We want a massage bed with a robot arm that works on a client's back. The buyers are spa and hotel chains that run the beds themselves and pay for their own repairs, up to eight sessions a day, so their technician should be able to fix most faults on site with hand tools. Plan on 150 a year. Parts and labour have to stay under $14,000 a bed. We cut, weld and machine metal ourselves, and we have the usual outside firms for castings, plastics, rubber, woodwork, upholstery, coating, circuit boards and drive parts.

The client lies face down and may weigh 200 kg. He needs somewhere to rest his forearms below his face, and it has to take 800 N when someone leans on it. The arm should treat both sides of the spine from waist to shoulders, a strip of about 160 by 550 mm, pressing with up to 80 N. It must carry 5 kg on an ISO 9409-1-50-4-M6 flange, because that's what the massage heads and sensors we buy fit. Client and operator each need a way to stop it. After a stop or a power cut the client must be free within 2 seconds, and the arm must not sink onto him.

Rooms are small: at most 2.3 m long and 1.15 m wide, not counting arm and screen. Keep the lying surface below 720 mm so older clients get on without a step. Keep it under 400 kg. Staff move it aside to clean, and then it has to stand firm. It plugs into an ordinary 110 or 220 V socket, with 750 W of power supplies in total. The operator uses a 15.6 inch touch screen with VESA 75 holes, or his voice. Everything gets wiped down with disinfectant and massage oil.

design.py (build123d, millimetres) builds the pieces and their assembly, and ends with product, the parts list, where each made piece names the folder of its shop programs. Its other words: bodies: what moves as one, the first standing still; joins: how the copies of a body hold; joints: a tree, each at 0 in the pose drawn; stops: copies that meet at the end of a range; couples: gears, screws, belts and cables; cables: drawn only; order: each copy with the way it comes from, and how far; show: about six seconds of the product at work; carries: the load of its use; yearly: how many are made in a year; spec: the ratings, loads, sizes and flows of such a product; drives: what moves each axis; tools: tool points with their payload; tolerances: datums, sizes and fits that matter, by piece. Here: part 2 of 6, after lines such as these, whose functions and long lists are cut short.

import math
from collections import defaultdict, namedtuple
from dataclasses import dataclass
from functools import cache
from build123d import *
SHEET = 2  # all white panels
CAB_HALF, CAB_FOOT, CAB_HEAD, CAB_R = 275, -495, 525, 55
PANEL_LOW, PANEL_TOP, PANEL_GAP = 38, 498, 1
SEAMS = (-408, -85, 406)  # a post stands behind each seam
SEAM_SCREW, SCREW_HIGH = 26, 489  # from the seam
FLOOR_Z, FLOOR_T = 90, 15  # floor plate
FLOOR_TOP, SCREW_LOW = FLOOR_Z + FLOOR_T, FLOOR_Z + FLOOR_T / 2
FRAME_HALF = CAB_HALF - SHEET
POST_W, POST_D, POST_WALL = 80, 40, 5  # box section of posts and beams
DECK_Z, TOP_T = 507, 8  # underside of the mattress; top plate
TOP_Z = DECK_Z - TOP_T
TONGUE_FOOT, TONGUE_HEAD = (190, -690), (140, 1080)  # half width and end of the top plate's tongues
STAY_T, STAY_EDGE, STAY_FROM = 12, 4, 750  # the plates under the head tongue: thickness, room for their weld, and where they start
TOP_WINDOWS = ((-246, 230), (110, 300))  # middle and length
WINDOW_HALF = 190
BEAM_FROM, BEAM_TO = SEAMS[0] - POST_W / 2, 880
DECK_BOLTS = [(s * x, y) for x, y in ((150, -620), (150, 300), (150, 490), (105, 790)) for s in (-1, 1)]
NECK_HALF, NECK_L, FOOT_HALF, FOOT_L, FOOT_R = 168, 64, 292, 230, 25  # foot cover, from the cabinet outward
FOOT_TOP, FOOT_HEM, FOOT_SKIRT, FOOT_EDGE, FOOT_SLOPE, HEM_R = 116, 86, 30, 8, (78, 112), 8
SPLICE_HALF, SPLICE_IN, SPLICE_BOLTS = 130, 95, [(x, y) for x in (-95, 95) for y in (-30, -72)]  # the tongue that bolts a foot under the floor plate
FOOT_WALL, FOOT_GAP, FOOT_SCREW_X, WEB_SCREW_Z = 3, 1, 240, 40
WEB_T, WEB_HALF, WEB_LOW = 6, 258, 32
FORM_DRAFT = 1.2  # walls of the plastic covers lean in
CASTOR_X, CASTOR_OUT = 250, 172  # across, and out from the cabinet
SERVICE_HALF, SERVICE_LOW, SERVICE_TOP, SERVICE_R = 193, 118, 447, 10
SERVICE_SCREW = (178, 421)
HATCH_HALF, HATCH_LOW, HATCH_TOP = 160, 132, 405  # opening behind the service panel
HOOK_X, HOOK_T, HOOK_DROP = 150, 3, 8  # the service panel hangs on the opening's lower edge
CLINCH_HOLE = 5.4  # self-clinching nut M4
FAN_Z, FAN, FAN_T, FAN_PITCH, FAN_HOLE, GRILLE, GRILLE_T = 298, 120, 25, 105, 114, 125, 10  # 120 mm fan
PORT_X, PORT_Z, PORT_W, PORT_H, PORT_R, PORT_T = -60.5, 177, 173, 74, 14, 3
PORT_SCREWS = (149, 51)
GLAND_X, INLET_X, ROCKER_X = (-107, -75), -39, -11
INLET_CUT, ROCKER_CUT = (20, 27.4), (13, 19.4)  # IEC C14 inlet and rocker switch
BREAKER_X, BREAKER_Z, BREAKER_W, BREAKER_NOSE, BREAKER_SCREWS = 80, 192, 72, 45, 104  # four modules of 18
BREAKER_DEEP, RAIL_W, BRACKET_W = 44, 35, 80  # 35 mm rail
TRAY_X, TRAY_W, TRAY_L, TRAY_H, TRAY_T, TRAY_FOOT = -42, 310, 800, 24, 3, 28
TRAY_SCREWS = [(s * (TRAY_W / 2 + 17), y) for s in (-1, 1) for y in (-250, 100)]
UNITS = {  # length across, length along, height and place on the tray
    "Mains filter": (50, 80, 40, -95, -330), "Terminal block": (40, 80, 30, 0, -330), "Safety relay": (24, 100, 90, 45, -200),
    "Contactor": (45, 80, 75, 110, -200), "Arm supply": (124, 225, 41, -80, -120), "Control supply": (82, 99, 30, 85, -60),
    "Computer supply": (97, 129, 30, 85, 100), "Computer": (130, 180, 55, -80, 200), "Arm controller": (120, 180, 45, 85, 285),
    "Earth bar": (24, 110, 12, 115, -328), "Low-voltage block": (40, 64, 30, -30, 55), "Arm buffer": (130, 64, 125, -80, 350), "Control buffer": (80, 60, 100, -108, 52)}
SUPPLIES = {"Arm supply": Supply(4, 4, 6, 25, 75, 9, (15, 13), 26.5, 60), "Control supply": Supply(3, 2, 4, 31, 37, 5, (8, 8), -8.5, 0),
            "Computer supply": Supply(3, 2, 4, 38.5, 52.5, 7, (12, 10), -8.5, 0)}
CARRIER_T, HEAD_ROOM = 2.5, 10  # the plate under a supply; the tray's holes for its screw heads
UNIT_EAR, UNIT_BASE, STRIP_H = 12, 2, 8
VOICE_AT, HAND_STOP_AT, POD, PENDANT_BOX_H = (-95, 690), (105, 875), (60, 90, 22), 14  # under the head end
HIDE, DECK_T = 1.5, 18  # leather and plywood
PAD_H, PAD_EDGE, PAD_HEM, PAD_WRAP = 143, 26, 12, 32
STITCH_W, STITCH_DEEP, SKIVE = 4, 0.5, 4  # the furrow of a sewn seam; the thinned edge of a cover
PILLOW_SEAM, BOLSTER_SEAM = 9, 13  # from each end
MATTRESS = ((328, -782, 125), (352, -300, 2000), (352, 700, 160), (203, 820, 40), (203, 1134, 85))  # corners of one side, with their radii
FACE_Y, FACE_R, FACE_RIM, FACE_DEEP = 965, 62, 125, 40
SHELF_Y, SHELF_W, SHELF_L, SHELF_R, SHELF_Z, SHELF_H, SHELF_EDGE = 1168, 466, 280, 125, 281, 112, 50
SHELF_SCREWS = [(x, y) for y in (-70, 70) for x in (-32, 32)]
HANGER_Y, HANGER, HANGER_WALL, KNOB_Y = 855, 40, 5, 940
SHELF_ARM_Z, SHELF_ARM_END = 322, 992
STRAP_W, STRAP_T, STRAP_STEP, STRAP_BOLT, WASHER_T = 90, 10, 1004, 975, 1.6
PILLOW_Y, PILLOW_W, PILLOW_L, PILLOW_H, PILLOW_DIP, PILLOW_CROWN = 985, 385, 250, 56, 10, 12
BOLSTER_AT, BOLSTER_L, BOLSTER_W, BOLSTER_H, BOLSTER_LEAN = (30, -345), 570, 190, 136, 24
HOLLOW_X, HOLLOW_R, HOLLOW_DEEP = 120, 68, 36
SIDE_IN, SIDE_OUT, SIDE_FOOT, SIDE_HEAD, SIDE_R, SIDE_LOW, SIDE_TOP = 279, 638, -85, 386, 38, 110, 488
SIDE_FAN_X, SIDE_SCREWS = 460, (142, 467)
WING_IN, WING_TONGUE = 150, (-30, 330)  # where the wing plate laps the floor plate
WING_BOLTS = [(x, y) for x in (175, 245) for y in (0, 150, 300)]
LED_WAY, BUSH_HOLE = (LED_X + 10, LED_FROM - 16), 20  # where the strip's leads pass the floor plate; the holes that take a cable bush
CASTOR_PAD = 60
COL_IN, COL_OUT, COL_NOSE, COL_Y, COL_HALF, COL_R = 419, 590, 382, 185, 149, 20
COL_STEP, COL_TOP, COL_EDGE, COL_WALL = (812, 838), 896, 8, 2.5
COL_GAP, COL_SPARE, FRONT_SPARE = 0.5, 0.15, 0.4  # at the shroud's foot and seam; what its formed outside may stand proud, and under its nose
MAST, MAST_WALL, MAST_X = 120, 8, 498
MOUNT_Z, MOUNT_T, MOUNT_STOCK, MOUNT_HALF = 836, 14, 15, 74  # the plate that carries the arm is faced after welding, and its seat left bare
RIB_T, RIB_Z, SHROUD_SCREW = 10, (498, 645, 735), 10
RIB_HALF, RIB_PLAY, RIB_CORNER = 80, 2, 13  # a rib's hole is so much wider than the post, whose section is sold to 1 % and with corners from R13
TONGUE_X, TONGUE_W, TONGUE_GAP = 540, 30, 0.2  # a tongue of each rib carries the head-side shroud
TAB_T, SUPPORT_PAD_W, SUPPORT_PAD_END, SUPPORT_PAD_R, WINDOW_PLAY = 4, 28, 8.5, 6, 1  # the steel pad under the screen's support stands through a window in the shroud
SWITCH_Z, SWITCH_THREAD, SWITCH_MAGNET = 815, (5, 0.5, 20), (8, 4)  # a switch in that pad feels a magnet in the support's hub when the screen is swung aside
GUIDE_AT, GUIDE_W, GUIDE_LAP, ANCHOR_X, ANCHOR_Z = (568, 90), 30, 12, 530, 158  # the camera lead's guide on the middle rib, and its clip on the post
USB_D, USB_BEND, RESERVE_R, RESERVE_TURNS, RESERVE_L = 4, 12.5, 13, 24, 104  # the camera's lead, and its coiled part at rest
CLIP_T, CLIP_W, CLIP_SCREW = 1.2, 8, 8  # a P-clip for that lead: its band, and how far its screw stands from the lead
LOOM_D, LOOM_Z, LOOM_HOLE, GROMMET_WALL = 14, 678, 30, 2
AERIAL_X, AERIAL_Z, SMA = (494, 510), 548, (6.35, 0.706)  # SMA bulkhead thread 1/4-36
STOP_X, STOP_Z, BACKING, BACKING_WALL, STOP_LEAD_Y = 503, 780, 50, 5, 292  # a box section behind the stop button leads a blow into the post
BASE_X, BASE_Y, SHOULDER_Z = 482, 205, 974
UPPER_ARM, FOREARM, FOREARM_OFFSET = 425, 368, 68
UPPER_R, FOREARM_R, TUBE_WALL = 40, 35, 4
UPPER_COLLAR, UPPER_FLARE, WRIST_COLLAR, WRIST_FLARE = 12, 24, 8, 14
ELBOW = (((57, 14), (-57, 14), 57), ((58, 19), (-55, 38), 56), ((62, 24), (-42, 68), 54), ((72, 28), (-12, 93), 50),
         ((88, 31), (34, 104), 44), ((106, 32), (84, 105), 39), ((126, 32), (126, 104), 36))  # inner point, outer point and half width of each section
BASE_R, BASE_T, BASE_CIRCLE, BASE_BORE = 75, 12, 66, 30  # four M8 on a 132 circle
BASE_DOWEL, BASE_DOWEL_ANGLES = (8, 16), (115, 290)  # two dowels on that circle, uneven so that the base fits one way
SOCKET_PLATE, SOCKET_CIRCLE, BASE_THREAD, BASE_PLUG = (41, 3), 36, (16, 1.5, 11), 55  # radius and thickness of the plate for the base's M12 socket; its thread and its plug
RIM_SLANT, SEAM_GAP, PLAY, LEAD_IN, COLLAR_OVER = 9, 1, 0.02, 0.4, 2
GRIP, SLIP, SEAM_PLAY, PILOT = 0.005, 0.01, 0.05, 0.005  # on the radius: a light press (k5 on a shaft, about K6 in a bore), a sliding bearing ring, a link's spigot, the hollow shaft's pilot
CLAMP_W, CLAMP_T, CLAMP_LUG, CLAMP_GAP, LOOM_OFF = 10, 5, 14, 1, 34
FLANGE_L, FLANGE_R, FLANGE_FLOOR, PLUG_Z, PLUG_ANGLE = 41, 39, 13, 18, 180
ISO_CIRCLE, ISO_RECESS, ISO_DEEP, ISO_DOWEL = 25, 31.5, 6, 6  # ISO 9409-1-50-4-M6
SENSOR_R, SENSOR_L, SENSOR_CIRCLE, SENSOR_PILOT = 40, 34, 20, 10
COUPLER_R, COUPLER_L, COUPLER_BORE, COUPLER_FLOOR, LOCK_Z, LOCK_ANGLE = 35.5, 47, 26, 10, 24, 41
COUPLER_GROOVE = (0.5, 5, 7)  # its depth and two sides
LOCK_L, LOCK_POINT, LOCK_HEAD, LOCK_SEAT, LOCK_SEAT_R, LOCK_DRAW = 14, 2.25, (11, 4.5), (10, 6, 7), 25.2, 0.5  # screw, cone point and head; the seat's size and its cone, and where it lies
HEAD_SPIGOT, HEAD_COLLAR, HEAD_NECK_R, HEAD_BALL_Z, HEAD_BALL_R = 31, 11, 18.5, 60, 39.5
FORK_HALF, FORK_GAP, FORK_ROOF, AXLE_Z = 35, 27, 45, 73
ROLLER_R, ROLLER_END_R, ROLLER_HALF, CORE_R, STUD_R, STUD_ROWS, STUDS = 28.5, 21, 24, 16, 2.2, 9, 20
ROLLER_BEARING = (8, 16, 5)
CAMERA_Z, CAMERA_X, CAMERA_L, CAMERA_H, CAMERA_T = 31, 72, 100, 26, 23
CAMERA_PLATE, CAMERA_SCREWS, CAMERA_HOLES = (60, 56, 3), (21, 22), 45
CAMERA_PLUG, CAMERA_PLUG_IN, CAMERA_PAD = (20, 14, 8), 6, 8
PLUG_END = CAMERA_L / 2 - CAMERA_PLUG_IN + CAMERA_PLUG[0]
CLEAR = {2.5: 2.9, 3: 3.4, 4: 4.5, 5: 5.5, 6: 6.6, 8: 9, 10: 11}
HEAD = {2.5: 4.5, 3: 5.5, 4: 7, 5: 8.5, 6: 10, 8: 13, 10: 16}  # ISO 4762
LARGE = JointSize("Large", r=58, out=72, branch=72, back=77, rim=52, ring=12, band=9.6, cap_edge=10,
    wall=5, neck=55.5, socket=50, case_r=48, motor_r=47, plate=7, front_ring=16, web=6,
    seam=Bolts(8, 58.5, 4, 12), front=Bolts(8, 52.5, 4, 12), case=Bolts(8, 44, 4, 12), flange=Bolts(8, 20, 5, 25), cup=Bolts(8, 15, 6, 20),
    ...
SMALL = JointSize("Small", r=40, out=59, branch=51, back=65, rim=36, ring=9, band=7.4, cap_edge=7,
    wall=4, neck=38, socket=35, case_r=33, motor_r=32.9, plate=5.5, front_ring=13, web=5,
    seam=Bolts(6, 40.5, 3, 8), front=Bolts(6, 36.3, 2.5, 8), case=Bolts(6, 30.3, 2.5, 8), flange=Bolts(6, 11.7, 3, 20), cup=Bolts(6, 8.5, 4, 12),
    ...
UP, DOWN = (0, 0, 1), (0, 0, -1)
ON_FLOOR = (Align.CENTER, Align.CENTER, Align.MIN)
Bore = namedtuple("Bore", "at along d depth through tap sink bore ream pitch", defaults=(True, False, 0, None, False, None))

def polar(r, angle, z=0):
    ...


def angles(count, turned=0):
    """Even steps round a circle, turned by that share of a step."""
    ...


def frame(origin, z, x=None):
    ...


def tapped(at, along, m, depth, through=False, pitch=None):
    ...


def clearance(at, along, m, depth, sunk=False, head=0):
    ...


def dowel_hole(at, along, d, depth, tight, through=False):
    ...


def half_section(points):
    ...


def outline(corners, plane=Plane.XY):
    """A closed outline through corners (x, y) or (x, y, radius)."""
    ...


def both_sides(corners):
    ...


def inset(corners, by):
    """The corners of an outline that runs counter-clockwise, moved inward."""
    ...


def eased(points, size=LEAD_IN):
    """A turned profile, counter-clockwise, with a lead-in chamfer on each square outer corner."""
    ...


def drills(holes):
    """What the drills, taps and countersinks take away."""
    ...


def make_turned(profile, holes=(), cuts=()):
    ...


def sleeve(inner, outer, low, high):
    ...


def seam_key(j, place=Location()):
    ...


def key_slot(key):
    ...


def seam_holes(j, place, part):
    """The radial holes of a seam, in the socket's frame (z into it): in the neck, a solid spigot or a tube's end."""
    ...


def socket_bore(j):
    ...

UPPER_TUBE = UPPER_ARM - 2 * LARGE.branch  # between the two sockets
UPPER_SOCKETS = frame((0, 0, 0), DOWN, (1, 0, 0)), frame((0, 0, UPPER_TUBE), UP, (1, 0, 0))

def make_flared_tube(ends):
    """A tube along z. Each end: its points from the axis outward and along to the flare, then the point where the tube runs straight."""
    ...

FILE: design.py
def upper_skin(spigot):
    """The upper arm's outside. spigot: the points of one end, up to its collar."""
    end = [*spigot, (LARGE.r - 1, UPPER_COLLAR - 3), (LARGE.r - 4, UPPER_COLLAR)], (UPPER_R, UPPER_COLLAR + UPPER_FLARE)
    return make_flared_tube([end, ([(r, UPPER_TUBE - z) for r, z in end[0]], (UPPER_R, UPPER_TUBE - end[1][1]))])


def upper_room(past=1):
    mouth, bore = LARGE.socket - 2.5 * LARGE.seam.m, UPPER_R - TUBE_WALL
    half = [(0, -LARGE.ring - past), (mouth, -LARGE.ring - past), (mouth, UPPER_COLLAR + 2), (bore, UPPER_COLLAR + UPPER_FLARE - 6)]
    return make_turned([*half, *[(r, UPPER_TUBE - z) for r, z in reversed(half)]])


def spigot_end(j):
    """From the axis to the collar's rim; the spigot stops 0.2 short of the socket's floor."""
    tip, r = 0.2 - j.ring, j.socket - SEAM_PLAY
    return [(0, tip), (r - LEAD_IN, tip), (r, tip + LEAD_IN), (r, 0), (j.r - 1, 0)]


def upper_holes():
    return [hole for socket in UPPER_SOCKETS for hole in seam_holes(LARGE, socket, "tube")]


def make_upper_arm():
    with BuildPart() as arm:
        add(upper_skin(spigot_end(LARGE)))
        add(upper_room(), mode=Mode.SUBTRACT)
        add(drills(upper_holes()), mode=Mode.SUBTRACT)
    return arm.part


WRIST_SOCKET = frame((FOREARM - SMALL.branch, 0, FOREARM_OFFSET), (1, 0, 0), UP)


def elbow_loft(wall=0):
    """The forearm's bend, from the elbow's seam to the tube: two lofted sides between two flat ends."""
    sides = {1: [], -1: []}
    for inner, outer, half in ELBOW:
        a, b = Vector(inner[0], 0, inner[1]), Vector(outer[0], 0, outer[1])
        along = (a - b).normalized() * ((a - b).length / 2 - wall)
        for side, ribs in sides.items():
            across = Vector(0, side * (half - wall), 0)
            points = [(a + b) / 2 + along * math.cos(k * math.pi / 12) + across * math.sin(k * math.pi / 12) for k in range(13)]
            ribs.append(Edge.make_spline(points, [across * (way * math.pi / 12) for way in (1, -1)], parameters=list(range(13)), scale=False))
    skins = [Shell.make_loft([Wire([rib]) for rib in ribs]).face() for ribs in sides.values()]
    return Solid(Shell([*skins, *(Face(Wire([sides[1][end], sides[-1][end]])) for end in (0, -1))])).fix()


def forearm_skin(socket, spigot):
    """The forearm's outside. socket: the profile of the elbow end; spigot: the points of the wrist end, up to its collar."""
    start = ELBOW[-1][0][0] - (FOREARM - SMALL.branch)
    with BuildPart() as skin:
        add(elbow_loft())
        add(make_turned(socket))
        add(make_turned([*spigot, (SMALL.r - 1, WRIST_COLLAR), (FOREARM_R + 1.2, WRIST_COLLAR + WRIST_FLARE / 3), (FOREARM_R, WRIST_COLLAR + WRIST_FLARE), (FOREARM_R, 2 - start),
                         (0, 2 - start)]).moved(WRIST_SOCKET * Rot(180, 0, 0)))
    return skin.part


def forearm_room(past=1):
    start, bore, mouth = FOREARM - SMALL.branch - ELBOW[-1][0][0], FOREARM_R - TUBE_WALL, SMALL.socket - 2.5 * SMALL.seam.m
    with BuildPart() as room:
        add(elbow_loft(TUBE_WALL + 0.5) - Solid.make_cylinder(LARGE.r, LARGE.ring + 5))
        add(make_turned(sleeve(0, LARGE.socket - 4, -past, LARGE.ring + 8)))
        add(make_turned([(0, -SMALL.ring - past), (mouth, -SMALL.ring - past), (mouth, WRIST_COLLAR), (bore, WRIST_COLLAR + WRIST_FLARE + 4), (bore, start + 2), (0, start + 2)]).moved(WRIST_SOCKET * Rot(180, 0, 0)))
    return room.part


def forearm_holes():
    return [*seam_holes(LARGE, Location(), "neck"), *seam_holes(SMALL, WRIST_SOCKET, "tube")]


def make_forearm():
    with BuildPart() as arm:
        add(forearm_skin([(0, 0), (LARGE.neck, 0), (LARGE.neck, LARGE.collar + 1), (0, LARGE.collar + 1)], spigot_end(SMALL)))
        add(forearm_room(), mode=Mode.SUBTRACT)
        add(make_turned(socket_bore(LARGE)), mode=Mode.SUBTRACT)
        add([*drills(forearm_holes()), key_slot(seam_key(LARGE))], mode=Mode.SUBTRACT)
    return arm.part


BASE_H = SHOULDER_Z - LARGE.out - MOUNT_Z


def arm_base():
    """From its socket's face down to the mounting face; its x points to the foot of the bed."""
    j = LARGE
    profile = [(j.socket, 0), (j.neck, 0), (j.neck, j.collar), (j.neck + 1, j.collar), (j.neck + 1, BASE_H - BASE_T), (BASE_R, BASE_H - BASE_T), (BASE_R, BASE_H), (BASE_BORE, BASE_H),
               (BASE_BORE, BASE_H - BASE_T), (j.socket - 3, BASE_H - BASE_T), (j.socket - 3, j.ring), (j.socket, j.ring)]
    return eased(profile), [*(clearance(polar(BASE_CIRCLE, angle, BASE_H), DOWN, 8, BASE_T) for angle in angles(4, 0.5)),
                            *(dowel_hole(polar(BASE_CIRCLE, 270 - angle, BASE_H), DOWN, BASE_DOWEL[0], BASE_T, False, True) for angle in BASE_DOWEL_ANGLES),
                            *(tapped(polar(SOCKET_CIRCLE, angle, BASE_H), DOWN, 4, BASE_T, True) for angle in angles(2)), *seam_holes(j, Location(), "neck")]


def socket_plate():
    with BuildSketch() as plate:
        Circle(SOCKET_PLATE[0])
        Circle(BASE_THREAD[0] / 2 + 0.1, mode=Mode.SUBTRACT)
        with PolarLocations(SOCKET_CIRCLE, 2):
            Circle(CLEAR[4] / 2, mode=Mode.SUBTRACT)
    return plate.sketch, SOCKET_PLATE[1], []


def clamp_screws(r, eye=True):
    return [-r - CLAMP_LUG, r + CLAMP_LUG, r + LOOM_OFF + LOOM_D / 2 + CLAMP_LUG][:3 if eye else 2]


def clamp_half(r, width, eye):
    """One side of a split ring, with a lug for each screw and an eye that grips the loom's wrap."""
    screws = clamp_screws(r, eye)
    with BuildPart() as half:
        with BuildSketch():
            Circle(r + CLAMP_T)
            if eye:
                with Locations((r + LOOM_OFF, 0)):
                    Circle(LOOM_D / 2 + CLAMP_T)
        extrude(amount=width / 2, both=True)
        with BuildSketch(Plane.XZ):
            with Locations(((screws[0] + screws[-1]) / 2, 0)):
                SlotCenterToCenter(screws[-1] - screws[0], width - 0.4)
            with Locations(*[(x, 0) for x in screws]):
                Circle(CLEAR[3] / 2, mode=Mode.SUBTRACT)
        extrude(amount=CLAMP_GAP / 2 + CLAMP_T, both=True)
        Cylinder(r, 2 * width, mode=Mode.SUBTRACT)
        if eye:
            with Locations((r + LOOM_OFF, 0)):
                Cylinder(LOOM_D / 2, 2 * width, mode=Mode.SUBTRACT)
        split(bisect_by=Plane.XZ.offset(-CLAMP_GAP / 2), keep=Keep.BOTTOM)
    return half.part


# ======================================== Tool: z runs down from the last seam ========================================
def tool_flange():
    j, floor = SMALL, FLANGE_L - FLANGE_FLOOR
    profile = [(j.socket, 0), (j.neck, 0), (j.neck, j.collar), (FLANGE_R, j.collar), (FLANGE_R, FLANGE_L), (ISO_RECESS / 2, FLANGE_L), (ISO_RECESS / 2, FLANGE_L - ISO_DEEP),
               (10, FLANGE_L - ISO_DEEP), (10, floor), (j.socket - 3, floor), (j.socket - 3, j.ring), (j.socket, j.ring)]
    return eased(profile), [*(tapped(polar(ISO_CIRCLE, angle, FLANGE_L), DOWN, 6, FLANGE_FLOOR, True) for angle in angles(4, 0.5)),
                            Bore(polar(ISO_CIRCLE, 0, FLANGE_L), DOWN, ISO_DOWEL, FLANGE_FLOOR, ream=True), tapped(polar(FLANGE_R, PLUG_ANGLE, PLUG_Z), polar(-1, PLUG_ANGLE), 8, FLANGE_R - j.socket + 3, True, 1), *seam_holes(j, Location(), "neck")]


def lock_spots(r, z):
    return [(polar(r, LOCK_ANGLE + turn, z), polar(-1, LOCK_ANGLE + turn)) for turn in (0, 180)]


def coupler():
    profile = [(SENSOR_PILOT, 0), (COUPLER_R, 0), (COUPLER_R, COUPLER_L), (COUPLER_BORE, COUPLER_L), (COUPLER_BORE, COUPLER_FLOOR), (SENSOR_PILOT, COUPLER_FLOOR)]
    return eased(profile, 0.8), [*(clearance(polar(SENSOR_CIRCLE, angle), UP, 5, COUPLER_FLOOR) for angle in angles(4)),
                                 *(tapped(at, way, 6, COUPLER_R - COUPLER_BORE, True) for at, way in lock_spots(COUPLER_R, LOCK_Z))]


def coupler_groove():
    return COUPLER_R - COUPLER_GROOVE[0], *COUPLER_GROOVE[1:]


# Each lock screw's point bears in a steel cone that lies LOCK_DRAW nearer the roller, and so draws the fork's collar up against the coupler. Nipped with 0.6 N m, the two press with 400 N
# and draw with 600 N, which keeps the collar shut up to 18 N m; a side load of 80 N on the roller gives 8 N m. A bar across the spigot takes their squeeze
LOCK_SEATS = [frame(at, -Vector(way)) for at, way in lock_spots(LOCK_SEAT_R, LOCK_Z - COUPLER_L + LOCK_DRAW)]


def make_fork():
    """From the coupler's face: spigot, collar, neck and the ball that forks round the roller."""
    spigot = COUPLER_BORE - 0.2
    with BuildPart() as fork:
        revolve(half_section([(spigot - 8, -HEAD_SPIGOT), (spigot - 1, -HEAD_SPIGOT), (spigot, 1 - HEAD_SPIGOT), (spigot, 0), (COUPLER_R, 0), (COUPLER_R, HEAD_COLLAR - 1.5), (COUPLER_R - 1.5, HEAD_COLLAR),
                              (HEAD_NECK_R + 3, HEAD_COLLAR), (HEAD_NECK_R, HEAD_COLLAR + 3), (HEAD_NECK_R, HEAD_COLLAR + 11), (HEAD_NECK_R + 6, HEAD_COLLAR + 19), (0, HEAD_COLLAR + 19),
                              (0, 4), (spigot - 8, 4)]), Axis.Z)
        with Locations((0, 0, HEAD_BALL_Z)):
            Sphere(HEAD_BALL_R, rotation=(0, 90, 0))
        with Locations((FORK_HALF + 10, 0, HEAD_BALL_Z), (-FORK_HALF - 10, 0, HEAD_BALL_Z)):
            Box(20, 2 * HEAD_BALL_R, 2 * HEAD_BALL_R - 10, mode=Mode.SUBTRACT)
        with Locations((0, 0, FORK_ROOF)):
            Box(2 * FORK_GAP, 3 * HEAD_BALL_R, 2 * HEAD_BALL_R, align=ON_FLOOR, mode=Mode.SUBTRACT)
        with Locations(frame((0, 0, AXLE_Z), (1, 0, 0))):
            Cylinder(ROLLER_R + STUD_R + 1.5, 2 * FORK_GAP, mode=Mode.SUBTRACT)
            Cylinder(CLEAR[4] / 2, 3 * FORK_HALF, mode=Mode.SUBTRACT)
        with Locations(LOCK_SEATS[0] * Pos(0, 0, -LOCK_SEAT_R)):
            Cylinder(LOCK_SEAT[0] / 2 + 2.5, 2 * spigot - 8)
        with Locations(*[seat * Pos(0, 0, -LOCK_SEAT[1]) for seat in LOCK_SEATS]):
            Cylinder(LOCK_SEAT[0] / 2 + 0.15, 2 * LOCK_SEAT[1], align=ON_FLOOR, mode=Mode.SUBTRACT)
    return fork.part


def roller_core():
    seat, deep = ROLLER_BEARING[1] / 2 + PLAY, ROLLER_HALF - ROLLER_BEARING[2]
    half = [(CORE_R, ROLLER_HALF), (seat + 0.3, ROLLER_HALF), (seat, ROLLER_HALF - 0.3), (seat, deep), (ROLLER_BEARING[1] / 2 - 1, deep)]
    return [*half, *[(r, -z) for r, z in reversed(half)]], []


def roller_axle():
    r, deep = ROLLER_BEARING[0] / 2 - PLAY, ROLLER_HALF - ROLLER_BEARING[2]
    profile = [(0, -FORK_GAP), (r, -FORK_GAP), (r, -deep), (r + 1, -deep), (r + 1, deep), (r, deep), (r, FORK_GAP), (0, FORK_GAP)]
    return eased(profile, 0.3), [tapped((0, 0, side * FORK_GAP), (0, 0, -side), 4, 10) for side in (-1, 1)]


def tyre_skin():
    sag = ROLLER_R - ROLLER_END_R
    arc = (ROLLER_HALF**2 + sag**2) / (2 * sag)
    step = 2 * math.asin((ROLLER_HALF - 3.5) / arc) / (STUD_ROWS - 1)
    with BuildPart() as tyre:
        with BuildSketch(Plane.XZ):
            with BuildLine():
                ThreePointArc((ROLLER_END_R, -ROLLER_HALF), (ROLLER_R, 0), (ROLLER_END_R, ROLLER_HALF))
                Polyline((ROLLER_END_R, ROLLER_HALF), (0, ROLLER_HALF), (0, -ROLLER_HALF), (ROLLER_END_R, -ROLLER_HALF))
            make_face()
        revolve(axis=Axis.Z)
        rows = [(row, (row - (STUD_ROWS - 1) / 2) * step) for row in range(STUD_ROWS)]
        with Locations(*[Rot(0, 0, angle) * Pos(ROLLER_R - arc) * Rot(0, 90 - math.degrees(lean), 0) * Pos(0, 0, arc - 0.6) for row, lean in rows for angle in angles(STUDS, 0.25 + row % 2 / 2)]):
            Cone(STUD_R + 0.3, 0.9, STUD_R, align=ON_FLOOR)
    return tyre.part


def make_tyre():
    with BuildPart() as tyre:
        add(tyre_skin())
        Cylinder(CORE_R, 3 * ROLLER_HALF, mode=Mode.SUBTRACT)
    return tyre.part


def camera_screws():
    return [(k * CAMERA_SCREWS[0], side * CAMERA_SCREWS[1]) for k in (-1, 0, 1) for side in (-1, 1)]


CAMERA_CLIP = frame((-PLUG_END - USB_BEND, CAMERA_X - CAMERA_PLATE[2] - CAMERA_PAD, 0), (0, -1, 0), (1, 0, 0))  # it takes the lead's pull off the plug


def make_camera_clamp():
    """The half of the ring that carries the camera's pad, toward its +y. An ear of the pad runs behind the camera to the lead's clip."""
    wide, high, thick = CAMERA_PLATE
    with BuildPart() as clamp:
        add(clamp_half(FLANGE_R, CLAMP_W + 2, False))
        with Locations((0, FLANGE_R + 2, 0)):
            Box(wide - 20, CAMERA_X - thick - FLANGE_R - CAMERA_PAD, CLAMP_W + 1, align=(Align.CENTER, Align.MIN, Align.CENTER))
        with BuildSketch(Plane.XZ.offset(thick - CAMERA_X)):
            RectangleRounded(wide, high, 6)
            RectangleRounded(2 - CAMERA_CLIP.position.X, CLAMP_W + 1, 3, align=(Align.MAX, Align.CENTER))
            with Locations(*camera_screws(), (CAMERA_CLIP.position.X + CLIP_SCREW, 0)):
                Circle(1.2, mode=Mode.SUBTRACT)
        extrude(amount=CAMERA_PAD)
    return clamp.part


def camera_plate():
    with BuildSketch() as plate:
        RectangleRounded(*CAMERA_PLATE[:2], 6)
        with Locations(*camera_screws()):
            Circle(CLEAR[3] / 2, mode=Mode.SUBTRACT)
    return plate.sketch, CAMERA_PLATE[2], [clearance((side * CAMERA_HOLES / 2, 0, 0), UP, 3, CAMERA_PLATE[2], sunk=True) for side in (-1, 1)]


# ======================================== Frame ========================================
FOOT_ENDS = frame((0, CAB_FOOT - FOOT_GAP, 0), UP, (-1, 0, 0)), frame((0, CAB_HEAD + FOOT_GAP, 0), UP, (1, 0, 0))  # y points outward
FOOT_LEAN = math.tan(math.radians(FORM_DRAFT))
PANEL_SCREWS = [y + side * SEAM_SCREW for y in SEAMS for side in (-1, 1)]


def foot_wall(z):
    """How far the outside of a foot cover's wall stands inside its lowest edge."""
    return (z - FOOT_SKIRT) * FOOT_LEAN


def foot_screws():
    """Where the screws' heads bear on a foot cover, and their way in."""
    return [spot for x in (-FOOT_SCREW_X, FOOT_SCREW_X)
            for spot in (((x, FOOT_L - foot_wall(SCREW_LOW - 3), SCREW_LOW), (0, -1, 0)), (moved(FOOT_WEB, (x, WEB_SCREW_Z, WEB_T + FOOT_WALL)), turned(FOOT_WEB, DOWN)))]


def moved(place, point):
    return tuple((place * Pos(*point)).position)


def turned(place, way):
    return tuple(Vector(moved(place, way)) - place.position)


FOOT_FRONT, FOOT_BACK = FOOT_L - FOOT_WALL - foot_wall(FLOOR_TOP), NECK_L + FOOT_WALL + foot_wall(FLOOR_TOP)
WEB_Y = NECK_L + FOOT_WALL + foot_wall(FLOOR_Z)
FOOT_WEB = Pos(0, WEB_Y, FLOOR_Z) * Rot(-FORM_DRAFT, 0, 0) * frame((0, WEB_T, -FLOOR_Z), (0, -1, 0), (1, 0, 0))  # it leans as the cover's wall does


def floor_plate():
    """Lies with its underside on z = 0."""
    edge, r = SHEET + 1, CAB_R - SHEET + 1
    cuts = [Cut(*moved(end, (x, y, 0))[:2], CLEAR[10] + 1) for end in FOOT_ENDS for x, y in SPLICE_BOLTS] + [Cut(*LED_WAY, BUSH_HOLE)]
    return panel(oblong(-FRAME_HALF, FRAME_HALF, CAB_FOOT + edge, CAB_HEAD - edge, r), cuts, FLOOR_T, [
        *(tapped((x, y, FLOOR_T), DOWN, m, FLOOR_T, True) for m, spots in ((10, WING_BOLTS), (5, [(TRAY_X + x, y) for x, y in TRAY_SCREWS])) for x, y in spots),
        *(tapped((s * FRAME_HALF, y, FLOOR_T / 2), (-s, 0, 0), 5, 12) for s in (-1, 1) for y in PANEL_SCREWS)])


def foot_plate():
    half, neck = FOOT_HALF - FOOT_WALL - 4, NECK_HALF - 15
    side = [(neck, 0, 2), (neck, FOOT_BACK, 5), (half, FOOT_BACK, FOOT_R), (half, FOOT_FRONT, FOOT_R)]
    return outline(both_sides(side)), FLOOR_T, [*(tapped((s * CASTOR_X, CASTOR_OUT, FLOOR_T), DOWN, 12, FLOOR_T, True) for s in (-1, 1)),
                                                *(tapped((s * FOOT_SCREW_X, FOOT_FRONT, FLOOR_T / 2), (0, -1, 0), 5, 12) for s in (-1, 1))]


def foot_tongue():
    return panel(oblong(-SPLICE_HALF, SPLICE_HALF, -SPLICE_IN, WEB_Y - FLOOR_T * FOOT_LEAN, 5), [], FLOOR_T, [tapped((x, y, FLOOR_T), DOWN, 10, FLOOR_T, True) for x, y in SPLICE_BOLTS])


def foot_web():
    """Stands under the foot plate; its y is height."""
    return outline(both_sides([(WEB_HALF, WEB_LOW, 6), (WEB_HALF, FLOOR_Z)])), WEB_T, [tapped((x, WEB_SCREW_Z, WEB_T), DOWN, 5, WEB_T, True) for x in (-FOOT_SCREW_X, FOOT_SCREW_X)]


def pod_screws(at):
    return [(at[0], at[1] + side * (POD[1] + UNIT_EAR) / 2) for side in (-1, 1)]


def top_plate():
    side = [(TONGUE_FOOT[0], TONGUE_FOOT[1], 60), (TONGUE_FOOT[0], CAB_FOOT, 8), (CAB_HALF, CAB_FOOT, CAB_R), (CAB_HALF, CAB_HEAD, CAB_R), (TONGUE_HEAD[0], CAB_HEAD, 30), (*TONGUE_HEAD, 60)]
    with BuildSketch() as plate:
        add(outline(both_sides(side)))
        for y, length in TOP_WINDOWS:
            with Locations((0, y)):
                RectangleRounded(2 * WINDOW_HALF, length, 30, mode=Mode.SUBTRACT)
        with Locations((0, FACE_Y)):
            Circle(FACE_R + 8, mode=Mode.SUBTRACT)
        with Locations(*DECK_BOLTS):
            Circle(CLEAR[8] / 2 + 0.5, mode=Mode.SUBTRACT)
    return plate.sketch, TOP_T, [tapped((x, y, TOP_T), DOWN, 4, TOP_T, True) for x, y in pod_screws(VOICE_AT)]


def head_stay():
    """It runs on from the spine past one side of the face opening, for a client who sits on the head end. The junction box of his stop hangs under one of the two."""
    inner, outer, end = POST_W / 2, TONGUE_HEAD[0] - STAY_EDGE, TONGUE_HEAD[1] - STAY_EDGE
    with BuildSketch() as stay:
        add(outline([(inner, STAY_FROM), (outer, STAY_FROM, 10), (outer, end, 60 - STAY_EDGE), (inner, end)]))
        with Locations((0, FACE_Y)):
            Circle(FACE_R + 8 + STAY_EDGE, mode=Mode.SUBTRACT)
        with Locations(DECK_BOLTS[-1]):  # the bolt's head bears on the top plate
            Circle(HEAD[8] / 2 + 1.5, mode=Mode.SUBTRACT)
    return stay.sketch, STAY_T, [tapped((x, y, STAY_T), DOWN, 4, STAY_T, True) for x, y in pod_screws(HAND_STOP_AT)]


Section = namedtuple("Section", "w h wall length holes", defaults=((),))  # box section along z, from 0


def make_section(box):
    """A box section, or without a wall a solid bar."""
    with BuildPart() as piece:
        with BuildSketch():
            RectangleRounded(box.w, box.h, 2 * box.wall or 1)
            if box.wall:
                RectangleRounded(box.w - 2 * box.wall, box.h - 2 * box.wall, box.wall, mode=Mode.SUBTRACT)
        extrude(amount=box.length)
        add(drills(box.holes), mode=Mode.SUBTRACT)
    return piece.part

def vent(box_w, wall, z):
    return Bore((-box_w / 2, 0, z), (1, 0, 0), 6, wall)


def post():
    return Section(POST_D, POST_W, POST_WALL, TOP_Z - FLOOR_TOP, [vent(POST_D, POST_WALL, 40), *(tapped((POST_D / 2, s * SEAM_SCREW, SCREW_HIGH - FLOOR_TOP), (-1, 0, 0), 5, POST_WALL, True) for s in (-1, 1))])


def spine():
    return Section(POST_W, POST_D, POST_WALL, BEAM_TO - BEAM_FROM, [vent(POST_W, POST_WALL, 140)])


def cross_beam():
    """From the spine to a post."""
    return Section(POST_W, POST_D, POST_WALL, FRAME_HALF - POST_D - POST_W / 2, [vent(POST_W, POST_WALL, 40)])


def shelf_hanger():
    return Section(HANGER, HANGER, HANGER_WALL, TOP_Z - POST_D - SHELF_ARM_Z - HANGER, [vent(HANGER, HANGER_WALL, 70)])


SHELF_ARM_FROM, STRAP_THREADS = HANGER_Y - HANGER / 2 - 6, ((KNOB_Y, 8), (STRAP_BOLT, 10))


def shelf_arm():
    """Its z runs toward the head and its y down."""
    return Section(HANGER, HANGER, 0, SHELF_ARM_END - SHELF_ARM_FROM, [tapped((0, HANGER / 2, y - SHELF_ARM_FROM), (0, -1, 0), m, 2 * m) for y, m in STRAP_THREADS])


WING_TOP = FLOOR_TOP + FLOOR_T


def wing_plate():
    edge = SHEET + 1
    with BuildSketch() as plate:
        add(outline([(WING_IN, WING_TONGUE[0], 10), (SIDE_IN, WING_TONGUE[0]), (SIDE_IN, SIDE_FOOT + edge), (SIDE_OUT - edge, SIDE_FOOT + edge, SIDE_R - edge), (SIDE_OUT - edge, SIDE_HEAD - edge, SIDE_R - edge),
                     (SIDE_IN, SIDE_HEAD - edge), (SIDE_IN, WING_TONGUE[1]), (WING_IN, WING_TONGUE[1], 10)]))
        with Locations(*WING_BOLTS):
            Circle(6, mode=Mode.SUBTRACT)
        with Locations(*[(SIDE_FAN_X + k * 30, 20) for k in range(-2, 4)]):  # cooling air leaves through the floor
            SlotOverall(110, 15, rotation=90, mode=Mode.SUBTRACT)
    return plate.sketch, FLOOR_T, []


def castor_pad():
    with BuildSketch() as pad:
        RectangleRounded(CASTOR_PAD, CASTOR_PAD, 8)
    return pad.sketch, FLOOR_T, [tapped((0, 0, FLOOR_T), DOWN, 12, FLOOR_T, True)]


def side_post():
    """Its screws are on the -y face."""
    holes = [tapped((0, -HANGER / 2, z - WING_TOP), (0, 1, 0), 5, HANGER_WALL, True) for z in SIDE_SCREWS]
    return Section(HANGER, HANGER, HANGER_WALL, SIDE_TOP - SHEET - WING_TOP, holes)


SIDE_POST_X = SIDE_IN + HANGER / 2 + 1
MAST_CABLE_Z = 330


def mast():
    return Section(MAST, MAST, MAST_WALL, MOUNT_Z - MOUNT_T - WING_TOP, [Bore((-MAST / 2, 0, MAST_CABLE_Z - WING_TOP), (1, 0, 0), BUSH_HOLE, MAST_WALL),
                   tapped((ANCHOR_X - CLIP_SCREW - MAST_X, -MAST / 2, ANCHOR_Z - WING_TOP), (0, 1, 0), 3, MAST_WALL, True)])


def stop_backing():
    """From the post to the shroud's wall; its y points down."""
    long = COL_Y + COL_HALF - COL_WALL - COL_GAP - BASE_Y - MAST / 2
    return Section(BACKING, BACKING, BACKING_WALL, long, [Bore((0, BACKING / 2, STOP_LEAD_Y - BASE_Y - MAST / 2), (0, -1, 0), BUSH_HOLE, BACKING_WALL)])


def column_face(x, y):
    """Where the shroud's outside lies at y, on the face that is at x on the seam."""
    return x + math.copysign(abs(y - COL_Y) * FOOT_LEAN, (COL_IN + COL_OUT) / 2 - x)


RIB_IN, RIB_OUT = COL_IN + COL_WALL + 0.7, COL_OUT - COL_WALL - 0.7
SUPPORT_Y, COL_SEAT, SUPPORT_SEAT = COL_Y + SHROUD_SCREW, COL_OUT + COL_SPARE, RIB_OUT + TAB_T  # what is screwed to the shroud's back bears at COL_SEAT; the support stands clear of it, on steel
SUPPORT_SCREWS = RIB_Z[2], MOUNT_Z - MOUNT_T / 2
FRONT_WALL, BACK_WALL = COL_Y - COL_HALF, COL_Y + COL_HALF


def rib_outline(half, tongue=()):
    return outline([(RIB_IN + 4, BASE_Y - half, 8), (RIB_OUT - 4, BASE_Y - half, 8), (RIB_OUT, COL_Y - 25), (RIB_OUT, COL_Y + 25), (RIB_OUT - 4, BASE_Y + half, 8), *tongue,
                    (RIB_IN + 4, BASE_Y + half, 8), (RIB_IN, COL_Y + 25), (RIB_IN, COL_Y - 25)])


def column_rib():
    """It is pushed against the post's outer face, and welded there and along both sides."""
    root, tip, half = BASE_Y + RIB_HALF, BACK_WALL - COL_WALL - TONGUE_GAP, TONGUE_W / 2
    with BuildSketch() as rib:
        add(rib_outline(RIB_HALF, [(TONGUE_X + half, root, 3), (TONGUE_X + half, tip, 3), (TONGUE_X - half, tip, 3), (TONGUE_X - half, root, 3)]))
        with Locations((MAST_X - RIB_PLAY / 2, BASE_Y)):
            RectangleRounded(MAST + RIB_PLAY, MAST + RIB_PLAY, RIB_CORNER, mode=Mode.SUBTRACT)
    return rib.sketch, RIB_T, [*(tapped((x, COL_Y + s * SHROUD_SCREW, RIB_T / 2), (way, 0, 0), m, depth) for x, way, m, depth in ((RIB_IN, 1, 4, 8), (RIB_OUT, -1, 5, 12)) for s in (-1, 1)),
                               tapped((TONGUE_X, tip, RIB_T / 2), (0, -1, 0), 5, 12)]


def on_base_circle(angle, z):
    return Vector(BASE_X, BASE_Y) + polar(BASE_CIRCLE, angle, z)


def mount_plate():
    """The base has 0.02 of play on its dowels: 0.01 of a degree, or 0.15 at the arm's reach."""
    with BuildSketch() as plate:
        add(rib_outline(MOUNT_HALF))
        with Locations((BASE_X, BASE_Y)):
            Circle(BASE_BORE - 5, mode=Mode.SUBTRACT)
    return plate.sketch, MOUNT_T, [*(tapped(on_base_circle(angle, MOUNT_T), DOWN, 8, MOUNT_T, True) for angle in angles(4, 0.5)), tapped((RIB_OUT, SUPPORT_Y, MOUNT_T / 2), (-1, 0, 0), 5, 12),
                                   *(dowel_hole(on_base_circle(angle, MOUNT_T), DOWN, BASE_DOWEL[0], BASE_DOWEL[1] / 2 + 0.5, True) for angle in BASE_DOWEL_ANGLES)]


def support_pad_corners(play=0):
    """Its x runs along the bed and its y up. With play: the shroud's window round it."""
    half, end = SUPPORT_PAD_W / 2 + play, SUPPORT_PAD_END + play
    return oblong(SUPPORT_Y - half, SUPPORT_Y + half, SUPPORT_SCREWS[0] - end, SUPPORT_SCREWS[1] + end, SUPPORT_PAD_R + play)


def support_pad():
    return panel(support_pad_corners(), [Cut(SUPPORT_Y, z, CLEAR[5] + 0.5) for z in SUPPORT_SCREWS], TAB_T, [tapped((SUPPORT_Y, SWITCH_Z, TAB_T), DOWN, SWITCH_THREAD[0], TAB_T, True, SWITCH_THREAD[1])])


def lead_guide():
    """From its bush to where it laps the rib."""
    half = GUIDE_W / 2
    return panel(oblong(-half, half, -half, BASE_Y - RIB_HALF + GUIDE_LAP - GUIDE_AT[1], 6), [], TAB_T, [Bore((0, 0, TAB_T), DOWN, BUSH_HOLE, TAB_T)])


# ======================================== Sheet metal ========================================
# A cut-out in a flat: its middle, its width and its height (None for a round hole), and its corner radius.
Cut = namedtuple("Cut", "x y w h r", defaults=(None, 0))


def cut_outs(cuts, plane=Plane.XY):
    with BuildSketch(plane) as sketch:
        for cut in cuts:
            with Locations((cut.x, cut.y)):
                Circle(cut.w / 2) if cut.h is None else RectangleRounded(cut.w, cut.h, cut.r or 0.5)
    return sketch.sketch


def panel(corners, cuts, thickness=SHEET, holes=()):
    with BuildSketch() as flat:
        add(outline(corners))
        if cuts:
            add(cut_outs(cuts), mode=Mode.SUBTRACT)
    return flat.sketch, thickness, list(holes)


def oblong(x0, x1, y0, y1, r):
    return [(x0, y0, r), (x1, y0, r), (x1, y1, r), (x0, y1, r)]


def side_panel(start, end, window=False):
    """Its x runs along the bed and its y up."""
    cuts = [Cut(x, z, CLEAR[5] + 0.5) for x in (start + SEAM_SCREW, end - SEAM_SCREW) for z in (SCREW_LOW, SCREW_HIGH)]
    if window:  # the wing plate and the cables pass here
        cuts.append(Cut(sum(WING_TONGUE) / 2, 270, WING_TONGUE[1] - WING_TONGUE[0] + 10, 2 * (270 - FLOOR_TOP + 2), 2))
    return panel(oblong(start + PANEL_GAP / 2, end - PANEL_GAP / 2, PANEL_LOW, PANEL_TOP, 1), cuts)


def fan_cuts(x, z):
    return [Cut(x, z, FAN_HOLE), *(Cut(x + a * FAN_PITCH / 2, z + b * FAN_PITCH / 2, CLEAR[4]) for a in (-1, 1) for b in (-1, 1))]


def port_screws():
    return [(PORT_X + a * PORT_SCREWS[0] / 2, PORT_Z + b * PORT_SCREWS[1] / 2) for a in (-1, 1) for b in (-1, 1)]


def breaker_screws():
    return [(BREAKER_X + side * BREAKER_SCREWS / 2 + 4, BREAKER_Z) for side in (-1, 1)]


def service_panel():
    cuts = [*fan_cuts(0, FAN_Z), Cut(PORT_X, PORT_Z, PORT_SCREWS[0] - 14, PORT_H - 24, 5), Cut(BREAKER_X + 4, BREAKER_Z, BREAKER_W + 1, BREAKER_NOSE + 1),
            *(Cut(x, z, CLEAR[4]) for x, z in [*breaker_screws(), *((s * SERVICE_SCREW[0], SERVICE_SCREW[1]) for s in (-1, 1))])]
    return panel(oblong(-SERVICE_HALF, SERVICE_HALF, SERVICE_LOW, SERVICE_TOP, SERVICE_R), cuts, holes=[clinch_hole((x, z, SHEET), DOWN, SHEET) for x, z in port_screws()])


def port_plate():
    cuts = [*(Cut(x, PORT_Z, 20.4) for x in GLAND_X), Cut(INLET_X, PORT_Z, *INLET_CUT), Cut(ROCKER_X, PORT_Z, *ROCKER_CUT), *(Cut(x, z, CLEAR[4]) for x, z in port_screws())]
    return panel(oblong(PORT_X - PORT_W / 2, PORT_X + PORT_W / 2, PORT_Z - PORT_H / 2, PORT_Z + PORT_H / 2, PORT_R), cuts, PORT_T)


# A wrap is a U of sheet: its front lies on y = 0 and its legs run toward +y. Cuts in the front are (x, z); those in a leg (y, z).
Wrap = namedtuple("Wrap", "half leg r low high front legs holes", defaults=((),))


def make_wrap(wrap):
    with BuildPart() as piece:
        with BuildSketch(Plane.XY.offset(wrap.low)):
            add(outline(both_sides([(wrap.half, 0, wrap.r), (wrap.half, wrap.leg)])))
            add(outline(both_sides([(wrap.half - SHEET, SHEET, wrap.r - SHEET), (wrap.half - SHEET, wrap.leg + 1)])), mode=Mode.SUBTRACT)
        extrude(amount=wrap.high - wrap.low)
        if wrap.front:
            extrude(cut_outs(wrap.front, Plane.XZ), 2 * SHEET, both=True, mode=Mode.SUBTRACT)
        for side, cuts in zip((-1, 1), wrap.legs):
            extrude(cut_outs(cuts, Plane.YZ.offset(side * wrap.half)), 2 * SHEET, both=True, mode=Mode.SUBTRACT)
        if wrap.holes:
            add(drills(wrap.holes), mode=Mode.SUBTRACT)
    return piece.part


def end_cover(leg, front, holes=()):
    screws = [Cut(leg - SEAM_SCREW, z, CLEAR[5] + 0.5) for z in (SCREW_LOW, SCREW_HIGH)]
    neck = Cut(0, PANEL_LOW, 2 * NECK_HALF - 24, 2 * (FLOOR_TOP + 2 - PANEL_LOW), 2)
    return Wrap(CAB_HALF, leg - PANEL_GAP / 2, CAB_R, PANEL_LOW, PANEL_TOP, [neck, *front], (screws, screws), holes)


def foot_end_cover():
    hatch = Cut(0, (HATCH_TOP + HATCH_LOW) / 2, 2 * HATCH_HALF, HATCH_TOP - HATCH_LOW, 5)
    return end_cover(SEAMS[0] - CAB_FOOT, [hatch], [clinch_hole((s * SERVICE_SCREW[0], 0, SERVICE_SCREW[1]), (0, 1, 0), SHEET) for s in (-1, 1)])


def head_end_cover():
    return end_cover(CAB_HEAD - SEAMS[-1], [Cut(0, PANEL_TOP, POST_W + 50, 2 * POST_D + 4, 2)])


SIDE_MID = (SIDE_FOOT + SIDE_HEAD) / 2


def side_skirt():
    screws = [Cut(SIDE_OUT - SIDE_POST_X, z, CLEAR[5] + 0.5) for z in SIDE_SCREWS]
    return Wrap((SIDE_HEAD - SIDE_FOOT) / 2, SIDE_OUT - SIDE_IN, SIDE_R, SIDE_LOW, SIDE_TOP - SHEET - PANEL_GAP / 2, [], ([*screws, *fan_cuts(SIDE_OUT - SIDE_FAN_X, FAN_Z)], screws))


def side_lid():
    corners = [(SIDE_IN, SIDE_FOOT, 1), (SIDE_OUT, SIDE_FOOT, SIDE_R), (SIDE_OUT, SIDE_HEAD, SIDE_R), (SIDE_IN, SIDE_HEAD, 1)]
    return panel(corners, [Cut((COL_IN + COL_OUT) / 2, COL_Y, RIB_OUT - RIB_IN + 1.6, 2 * COL_HALF - 70, 8)])


def make_hat(wide, high, foot, thick, long, holes):
    """A hat section along y, its feet on z = 0."""
    inner, outer = thick, 2 * thick
    side = [(wide / 2 - thick, high - thick, inner), (wide / 2 - thick, 0, outer), (wide / 2 + foot, 0), (wide / 2 + foot, thick), (wide / 2, thick, inner), (wide / 2, high, outer)]
    with BuildPart() as hat:
        extrude(outline(both_sides(side), Plane.XZ), long / 2, both=True)
        add(drills(holes), mode=Mode.SUBTRACT)
    return hat.part


def clinch_hole(at, along, thickness):
    return Bore(at, along, CLINCH_HOLE, thickness)


def unit_screws(name):
    _, long, _, x, y = UNITS[name]
    return [(x, y + side * (long + UNIT_EAR) / 2) for side in (-1, 1)]


def supply_screws(name):
    return [(a * SUPPLIES[name].across, b * SUPPLIES[name].along) for a in (-1, 1) for b in (-1, 1)]


def carrier(name):
    """A supply is screwed to it from below, and comes off the tray with it from above."""
    wide, long = UNITS[name][:2]
    cuts = [*(Cut(x, y, CLEAR[SUPPLIES[name].m]) for x, y in supply_screws(name)), *(Cut(0, side * (long + UNIT_EAR) / 2, CLEAR[4]) for side in (-1, 1))]
    return panel(oblong(-wide / 2, wide / 2, -long / 2 - UNIT_EAR - 1, long / 2 + UNIT_EAR + 1, 5), cuts, CARRIER_T)


EARTH_AT = (60, -350)
TRAY_NUTS = [*(spot for name in UNITS for spot in unit_screws(name)), EARTH_AT]


def tray():
    heads = [Bore((UNITS[name][3] + x, UNITS[name][4] + y, TRAY_H), DOWN, HEAD_ROOM, TRAY_T) for name in SUPPLIES for x, y in supply_screws(name)]
    return TRAY_W, TRAY_H, TRAY_FOOT, TRAY_T, TRAY_L, [*(Bore((x, y, TRAY_T), DOWN, 6, TRAY_T) for x, y in TRAY_SCREWS), *(clinch_hole((x, y, TRAY_H), DOWN, TRAY_T) for x, y in TRAY_NUTS), *heads]


def breaker_bracket():
    """Its crown, as wide as a 35 mm rail, lies in the breaker's rail slot and holds it against the panel."""
    return BRACKET_W + 2 * SHEET, BREAKER_DEEP + SHEET, 18, SHEET, RAIL_W, [clinch_hole((s * BREAKER_SCREWS / 2, 0, 0), UP, SHEET) for s in (-1, 1)]


def panel_hook():
    """Its x runs into the cabinet and its y up; the slot drops over the lower edge of the opening."""
    slot, seat = SHEET + 0.6, HATCH_LOW + 0.5
    return panel([(0, seat), (slot, seat), (slot, seat - HOOK_DROP + 2), (slot + 2, seat - HOOK_DROP), (10, seat - HOOK_DROP, 1), (10, seat + 14, 4), (0, seat + 14)], [], HOOK_T)


STRAP_FROM, STRAP_TO = KNOB_Y - 65, SHELF_Y + SHELF_SCREWS[-1][1] + 20
STRAP_TOP = SHELF_Z - WASHER_T
STRAP_LOW = STRAP_TOP - STRAP_T


def strap_holes():
    return [*(Bore((0, y, SHELF_ARM_Z), DOWN, CLEAR[m], STRAP_T) for y, m in STRAP_THREADS), *(Bore((x, SHELF_Y + y, STRAP_TOP), DOWN, CLEAR[6], STRAP_T) for x, y in SHELF_SCREWS)]


def make_shelf_strap():
    inner, outer, high = 1.5 * STRAP_T, 2.5 * STRAP_T, SHELF_ARM_Z
    side = [(STRAP_FROM, high), (STRAP_FROM, high - STRAP_T), (STRAP_STEP, high - STRAP_T, inner), (STRAP_STEP, STRAP_LOW, outer), (STRAP_TO, STRAP_LOW), (STRAP_TO, STRAP_TOP),
            (STRAP_STEP + STRAP_T, STRAP_TOP, inner), (STRAP_STEP + STRAP_T, high, outer)]
    with BuildPart() as strap:
        extrude(outline(side, Plane.YZ), STRAP_W / 2, both=True)
        add(drills(strap_holes()), mode=Mode.SUBTRACT)
    return strap.part


# ======================================== Formed covers ========================================
def foot_form(wall=0, past=0):
    """The foot cover's outside, or with wall its inside; past runs it on below and into the cabinet."""
    plan = both_sides([(NECK_HALF, -40), (NECK_HALF, NECK_L, 10), (FOOT_HALF, NECK_L, FOOT_R), (FOOT_HALF, FOOT_L, FOOT_R)])
    with BuildPart() as form:
        extrude(outline(inset(plan, wall - FOOT_SKIRT * FOOT_LEAN)), FOOT_TOP - wall, taper=FORM_DRAFT)
        fillet(form.edges().group_by(Axis.Z)[-1].filter_by(lambda edge: edge.center().Y > -35), FOOT_EDGE - wall)
        split(bisect_by=Plane.XZ.offset(past), keep=Keep.BOTTOM)
        split(bisect_by=Plane.XY.offset(FOOT_SKIRT - past), keep=Keep.TOP)
    return form.part


def foot_holes():
    return [clearance(at, way, 5, FOOT_WALL + 0.5) for at, way in foot_screws()]


def foot_shell():
    with BuildPart() as shell:
        add(foot_form())
        add(foot_form(FOOT_WALL, 2), mode=Mode.SUBTRACT)
        hem = [(FOOT_SLOPE[0], FOOT_SKIRT), (FOOT_SLOPE[0], 0), (FOOT_L + 5, 0), (FOOT_L + 5, FOOT_HEM), (FOOT_SLOPE[1], FOOT_HEM, HEM_R)]
        extrude(outline(hem, Plane.YZ), FOOT_HALF + 5, both=True, mode=Mode.SUBTRACT)
    return shell.part


def make_foot_cover():
    with BuildPart() as cover:
        add(foot_shell())
        add(drills(foot_holes()), mode=Mode.SUBTRACT)
    return cover.part


def shroud_form(side, wall=0, past=0):
    """One half of the column's outside, or with wall its inside. side: -1 toward the foot, 1 toward the head."""
    lean, over, deep = FOOT_LEAN, 30, COL_HALF - wall
    low, high, ease = *COL_STEP, 3  # both edges of the step are eased
    levels = ((SIDE_TOP + COL_GAP - past, COL_IN, 0), (low - ease + wall / 4, COL_IN, 1.6), (low + 0.6 * ease + 0.7 * wall, COL_IN - 0.8 * ease - wall / 4, 1.6),
              (high - 0.6 * ease + 0.7 * wall, COL_NOSE + 0.8 * ease - wall / 4, 1.6), (high + ease + wall / 4, COL_NOSE, 1.6), (COL_TOP - wall, COL_NOSE, -1))
    sections = []
    for z, x_in, rise in levels:
        plane = Plane(origin=(0, 0, z), x_dir=(1, 0, 0), z_dir=(0, rise * lean, 1))
        corners = [(x_in + wall - over * lean, over), (x_in + wall + deep * lean, -deep, COL_R - wall), (COL_OUT - wall - deep * lean, -deep, COL_R - wall), (COL_OUT - wall + over * lean, over)]
        sections.append(outline(corners, plane))
    with BuildPart() as form:
        loft(sections, ruled=True)
        fillet(form.faces().sort_by(Axis.Z)[-1].edges().filter_by(lambda edge: edge.center().Y < over - 5), COL_EDGE - wall)
        split(bisect_by=Plane.XZ.offset(COL_GAP / 2 - past), keep=Keep.TOP)
        if side > 0:
            mirror(about=Plane.XZ, mode=Mode.REPLACE)
    return form.part.moved(Pos(0, COL_Y))


def shroud_screws(side):
    """Head's seat, way in and thread of the screws of one half."""
    y = COL_Y + side * SHROUD_SCREW
    inner = [((column_face(COL_IN - FRONT_SPARE, y - side * 3), y, z), (1, 0, 0), 4) for z in RIB_Z[:2 if side < 0 else 1]]
    if side < 0:
        return inner + [((column_face(COL_SEAT, y - side * 4), y, z), (-1, 0, 0), 5) for z in RIB_Z[:2]]
    return inner + [((TONGUE_X, BACK_WALL + COL_SPARE, z), (0, -1, 0), 5) for z in RIB_Z]


COLLAR_HOLE = LARGE.seam.r + 4


def shroud_holes(side):
    holes = [clearance(at, way, m, COL_WALL + 1) for at, way, m in shroud_screws(side)]
    if side < 0:
        return holes + [Bore((x, FRONT_WALL, AERIAL_Z), (0, 1, 0), 6.5, COL_WALL) for x in AERIAL_X]
    return holes + [Bore((STOP_X, BACK_WALL, STOP_Z), (0, -1, 0), 22.5, COL_WALL)]


def make_shroud(side):
    with BuildPart() as shroud:
        add(shroud_form(side))
        add(shroud_form(side, COL_WALL, 2), mode=Mode.SUBTRACT)
        with Locations((BASE_X, BASE_Y, COL_TOP)):
            Cylinder(COLLAR_HOLE, 20, mode=Mode.SUBTRACT)
        with Locations(frame((COL_OUT, COL_Y, LOOM_Z), (1, 0, 0))):
            Cylinder(LOOM_HOLE / 2, 12, mode=Mode.SUBTRACT)
        extrude(outline(support_pad_corners(WINDOW_PLAY), Plane.YZ.offset(COL_OUT)), 2 * COL_WALL, both=True, mode=Mode.SUBTRACT)
        add(drills(shroud_holes(side)), mode=Mode.SUBTRACT)
    return shroud.part


# ======================================== Upholstery: each pad stands on z = 0 ========================================
def furrow(corners, plane, skin):
    """What a sewn seam draws in, all round an outline."""
    with BuildPart() as seam:
        extrude(outline(inset(corners, -3), plane), STITCH_W, both=True)
        loft([outline(inset(corners, skin + STITCH_DEEP * (1 - 2 * abs(k))), plane.offset(k * STITCH_W)) for k in (-1, 0, 1)], ruled=True, mode=Mode.SUBTRACT)
    return seam.part


def pad_form(corners, high, edge, skin):
    """A rounded pad, less a skin all round."""
    with BuildPart() as pad:
        extrude(outline(inset(corners, skin + 1e-3), Plane.XY.offset(skin)), high - 2 * skin)
        fillet(pad.edges().group_by(Axis.Z)[-1], edge - skin)
        fillet(pad.edges().group_by(Axis.Z)[0], PAD_HEM - skin)
        add(furrow(corners, Plane.XY.offset(high - edge - STITCH_W), skin), mode=Mode.SUBTRACT)  # between the top and the border
    return pad.part


@cache
def mattress_form(skin=0):
    lip = PAD_H - skin
    with BuildPart() as pad:
        add(pad_form(both_sides(MATTRESS), PAD_H, PAD_EDGE, skin))
        with BuildSketch(Plane.XZ.offset(-FACE_Y)):  # the face opening, with its hollow for the brow and cheeks
            with BuildLine():
                ThreePointArc((FACE_R + skin, lip - FACE_DEEP), (FACE_R + 22, lip - 16), (FACE_RIM - 12, lip - 9))
                Polyline((FACE_RIM - 12, lip - 9), (FACE_RIM, lip), (FACE_RIM, PAD_H + 1), (0, PAD_H + 1), (0, -1), (FACE_R + skin, -1), (FACE_R + skin, lip - FACE_DEEP))
            make_face()
        revolve(axis=Axis((0, FACE_Y, 0), UP), mode=Mode.SUBTRACT)
    return pad.part


SHELF = oblong(-SHELF_W / 2, SHELF_W / 2, -SHELF_L / 2, SHELF_L / 2, SHELF_R)


@cache
def shelf_form(skin=0):
    return pad_form(SHELF, SHELF_H, SHELF_EDGE, skin)


@cache
def pillow_form(skin=0):
    half, sections = PILLOW_L / 2, []
    for x, high in ((skin - PILLOW_W / 2, PILLOW_H), (0, PILLOW_H + PILLOW_CROWN), (PILLOW_W / 2 - skin, PILLOW_H)):  # two lobes with a dip between them
        lobe = [(half - 16, 0, 18), (half + 5, 0.45 * high, 20), (half - 42, high + 5, 70)]
        sections.append(outline(inset([*lobe, (0, high - PILLOW_DIP, 60), *[(-y, z, r) for y, z, r in lobe[::-1]]], skin + 1e-3), Plane.YZ.offset(x)))
    with BuildPart() as pad:
        loft(sections)
        fillet([*pad.faces().sort_by(Axis.X)[0].edges(), *pad.faces().sort_by(Axis.X)[-1].edges()], 7 - skin)
    return pad.part


@cache
def bolster_form(skin=0):
    half = BOLSTER_W / 2
    section = both_sides([(half + 2, 0, PAD_HEM), (half - BOLSTER_LEAN, BOLSTER_H, half - BOLSTER_LEAN + 10)])
    with BuildPart() as pad:
        extrude(outline(inset(section, skin + 1e-3), Plane.YZ), BOLSTER_L / 2 - skin, both=True)
        fillet(pad.faces().filter_by(Axis.X).edges(), 8 - skin)
        with Locations(*[frame((x, 0, BOLSTER_H - HOLLOW_DEEP + HOLLOW_R), (0, 1, 0)) for x in (-HOLLOW_X, HOLLOW_X)]):
            Cylinder(HOLLOW_R + skin, 2 * BOLSTER_W, mode=Mode.SUBTRACT)
        add([furrow(section, Plane.YZ.offset(side * (BOLSTER_L / 2 - BOLSTER_SEAM)), skin) for side in (-1, 1)], mode=Mode.SUBTRACT)  # round each end
    return pad.part


# Each pad: its form, the opening that its cover leaves underneath, and the board inside it.
PADS = {"Mattress": (mattress_form, inset(both_sides(MATTRESS), PAD_WRAP), DECK_T), "Shelf": (shelf_form, inset(SHELF, PAD_WRAP), DECK_T),
        "Pillow": (pillow_form, oblong(30 - PILLOW_W / 2, PILLOW_W / 2 - 30, 40 - PILLOW_L / 2, PILLOW_L / 2 - 40, 20), 0),
        "Bolster": (bolster_form, oblong(30 - BOLSTER_L / 2, BOLSTER_L / 2 - 30, 30 - BOLSTER_W / 2, BOLSTER_W / 2 - 30, 20), 0)}
# The covers are PU leather cloth, sewn from panels: a top and a border on a board, a body with two ends and a base on a cushion. The seams' allowances are left out
TOP_SEAMS = {"Mattress": PAD_H - PAD_EDGE - STITCH_W, "Shelf": SHELF_H - SHELF_EDGE - STITCH_W}
END_SEAMS = {"Pillow": PILLOW_W / 2 - PILLOW_SEAM, "Bolster": BOLSTER_L / 2 - BOLSTER_SEAM}


def pad_opening(name, below=3):
    with BuildPart() as opening:
        levels = ((-below, SKIVE), (-HIDE, SKIVE), (HIDE + 0.3, -1.2 * SKIVE))
        loft([outline(inset(PADS[name][1], by), Plane.XY.offset(z)) for z, by in levels], ruled=True)
        if name == "Mattress":
            with Locations((0, FACE_Y, -below)):
                Cylinder(FACE_R + HIDE, 3 * below + 10, align=ON_FLOOR, mode=Mode.SUBTRACT)
    return opening.part


@cache
def pad_skin(name):
    form = PADS[name][0]
    with BuildPart() as skin:
        add(form())
        add(form(HIDE), mode=Mode.SUBTRACT)
        add(pad_opening(name), mode=Mode.SUBTRACT)
    return skin.part
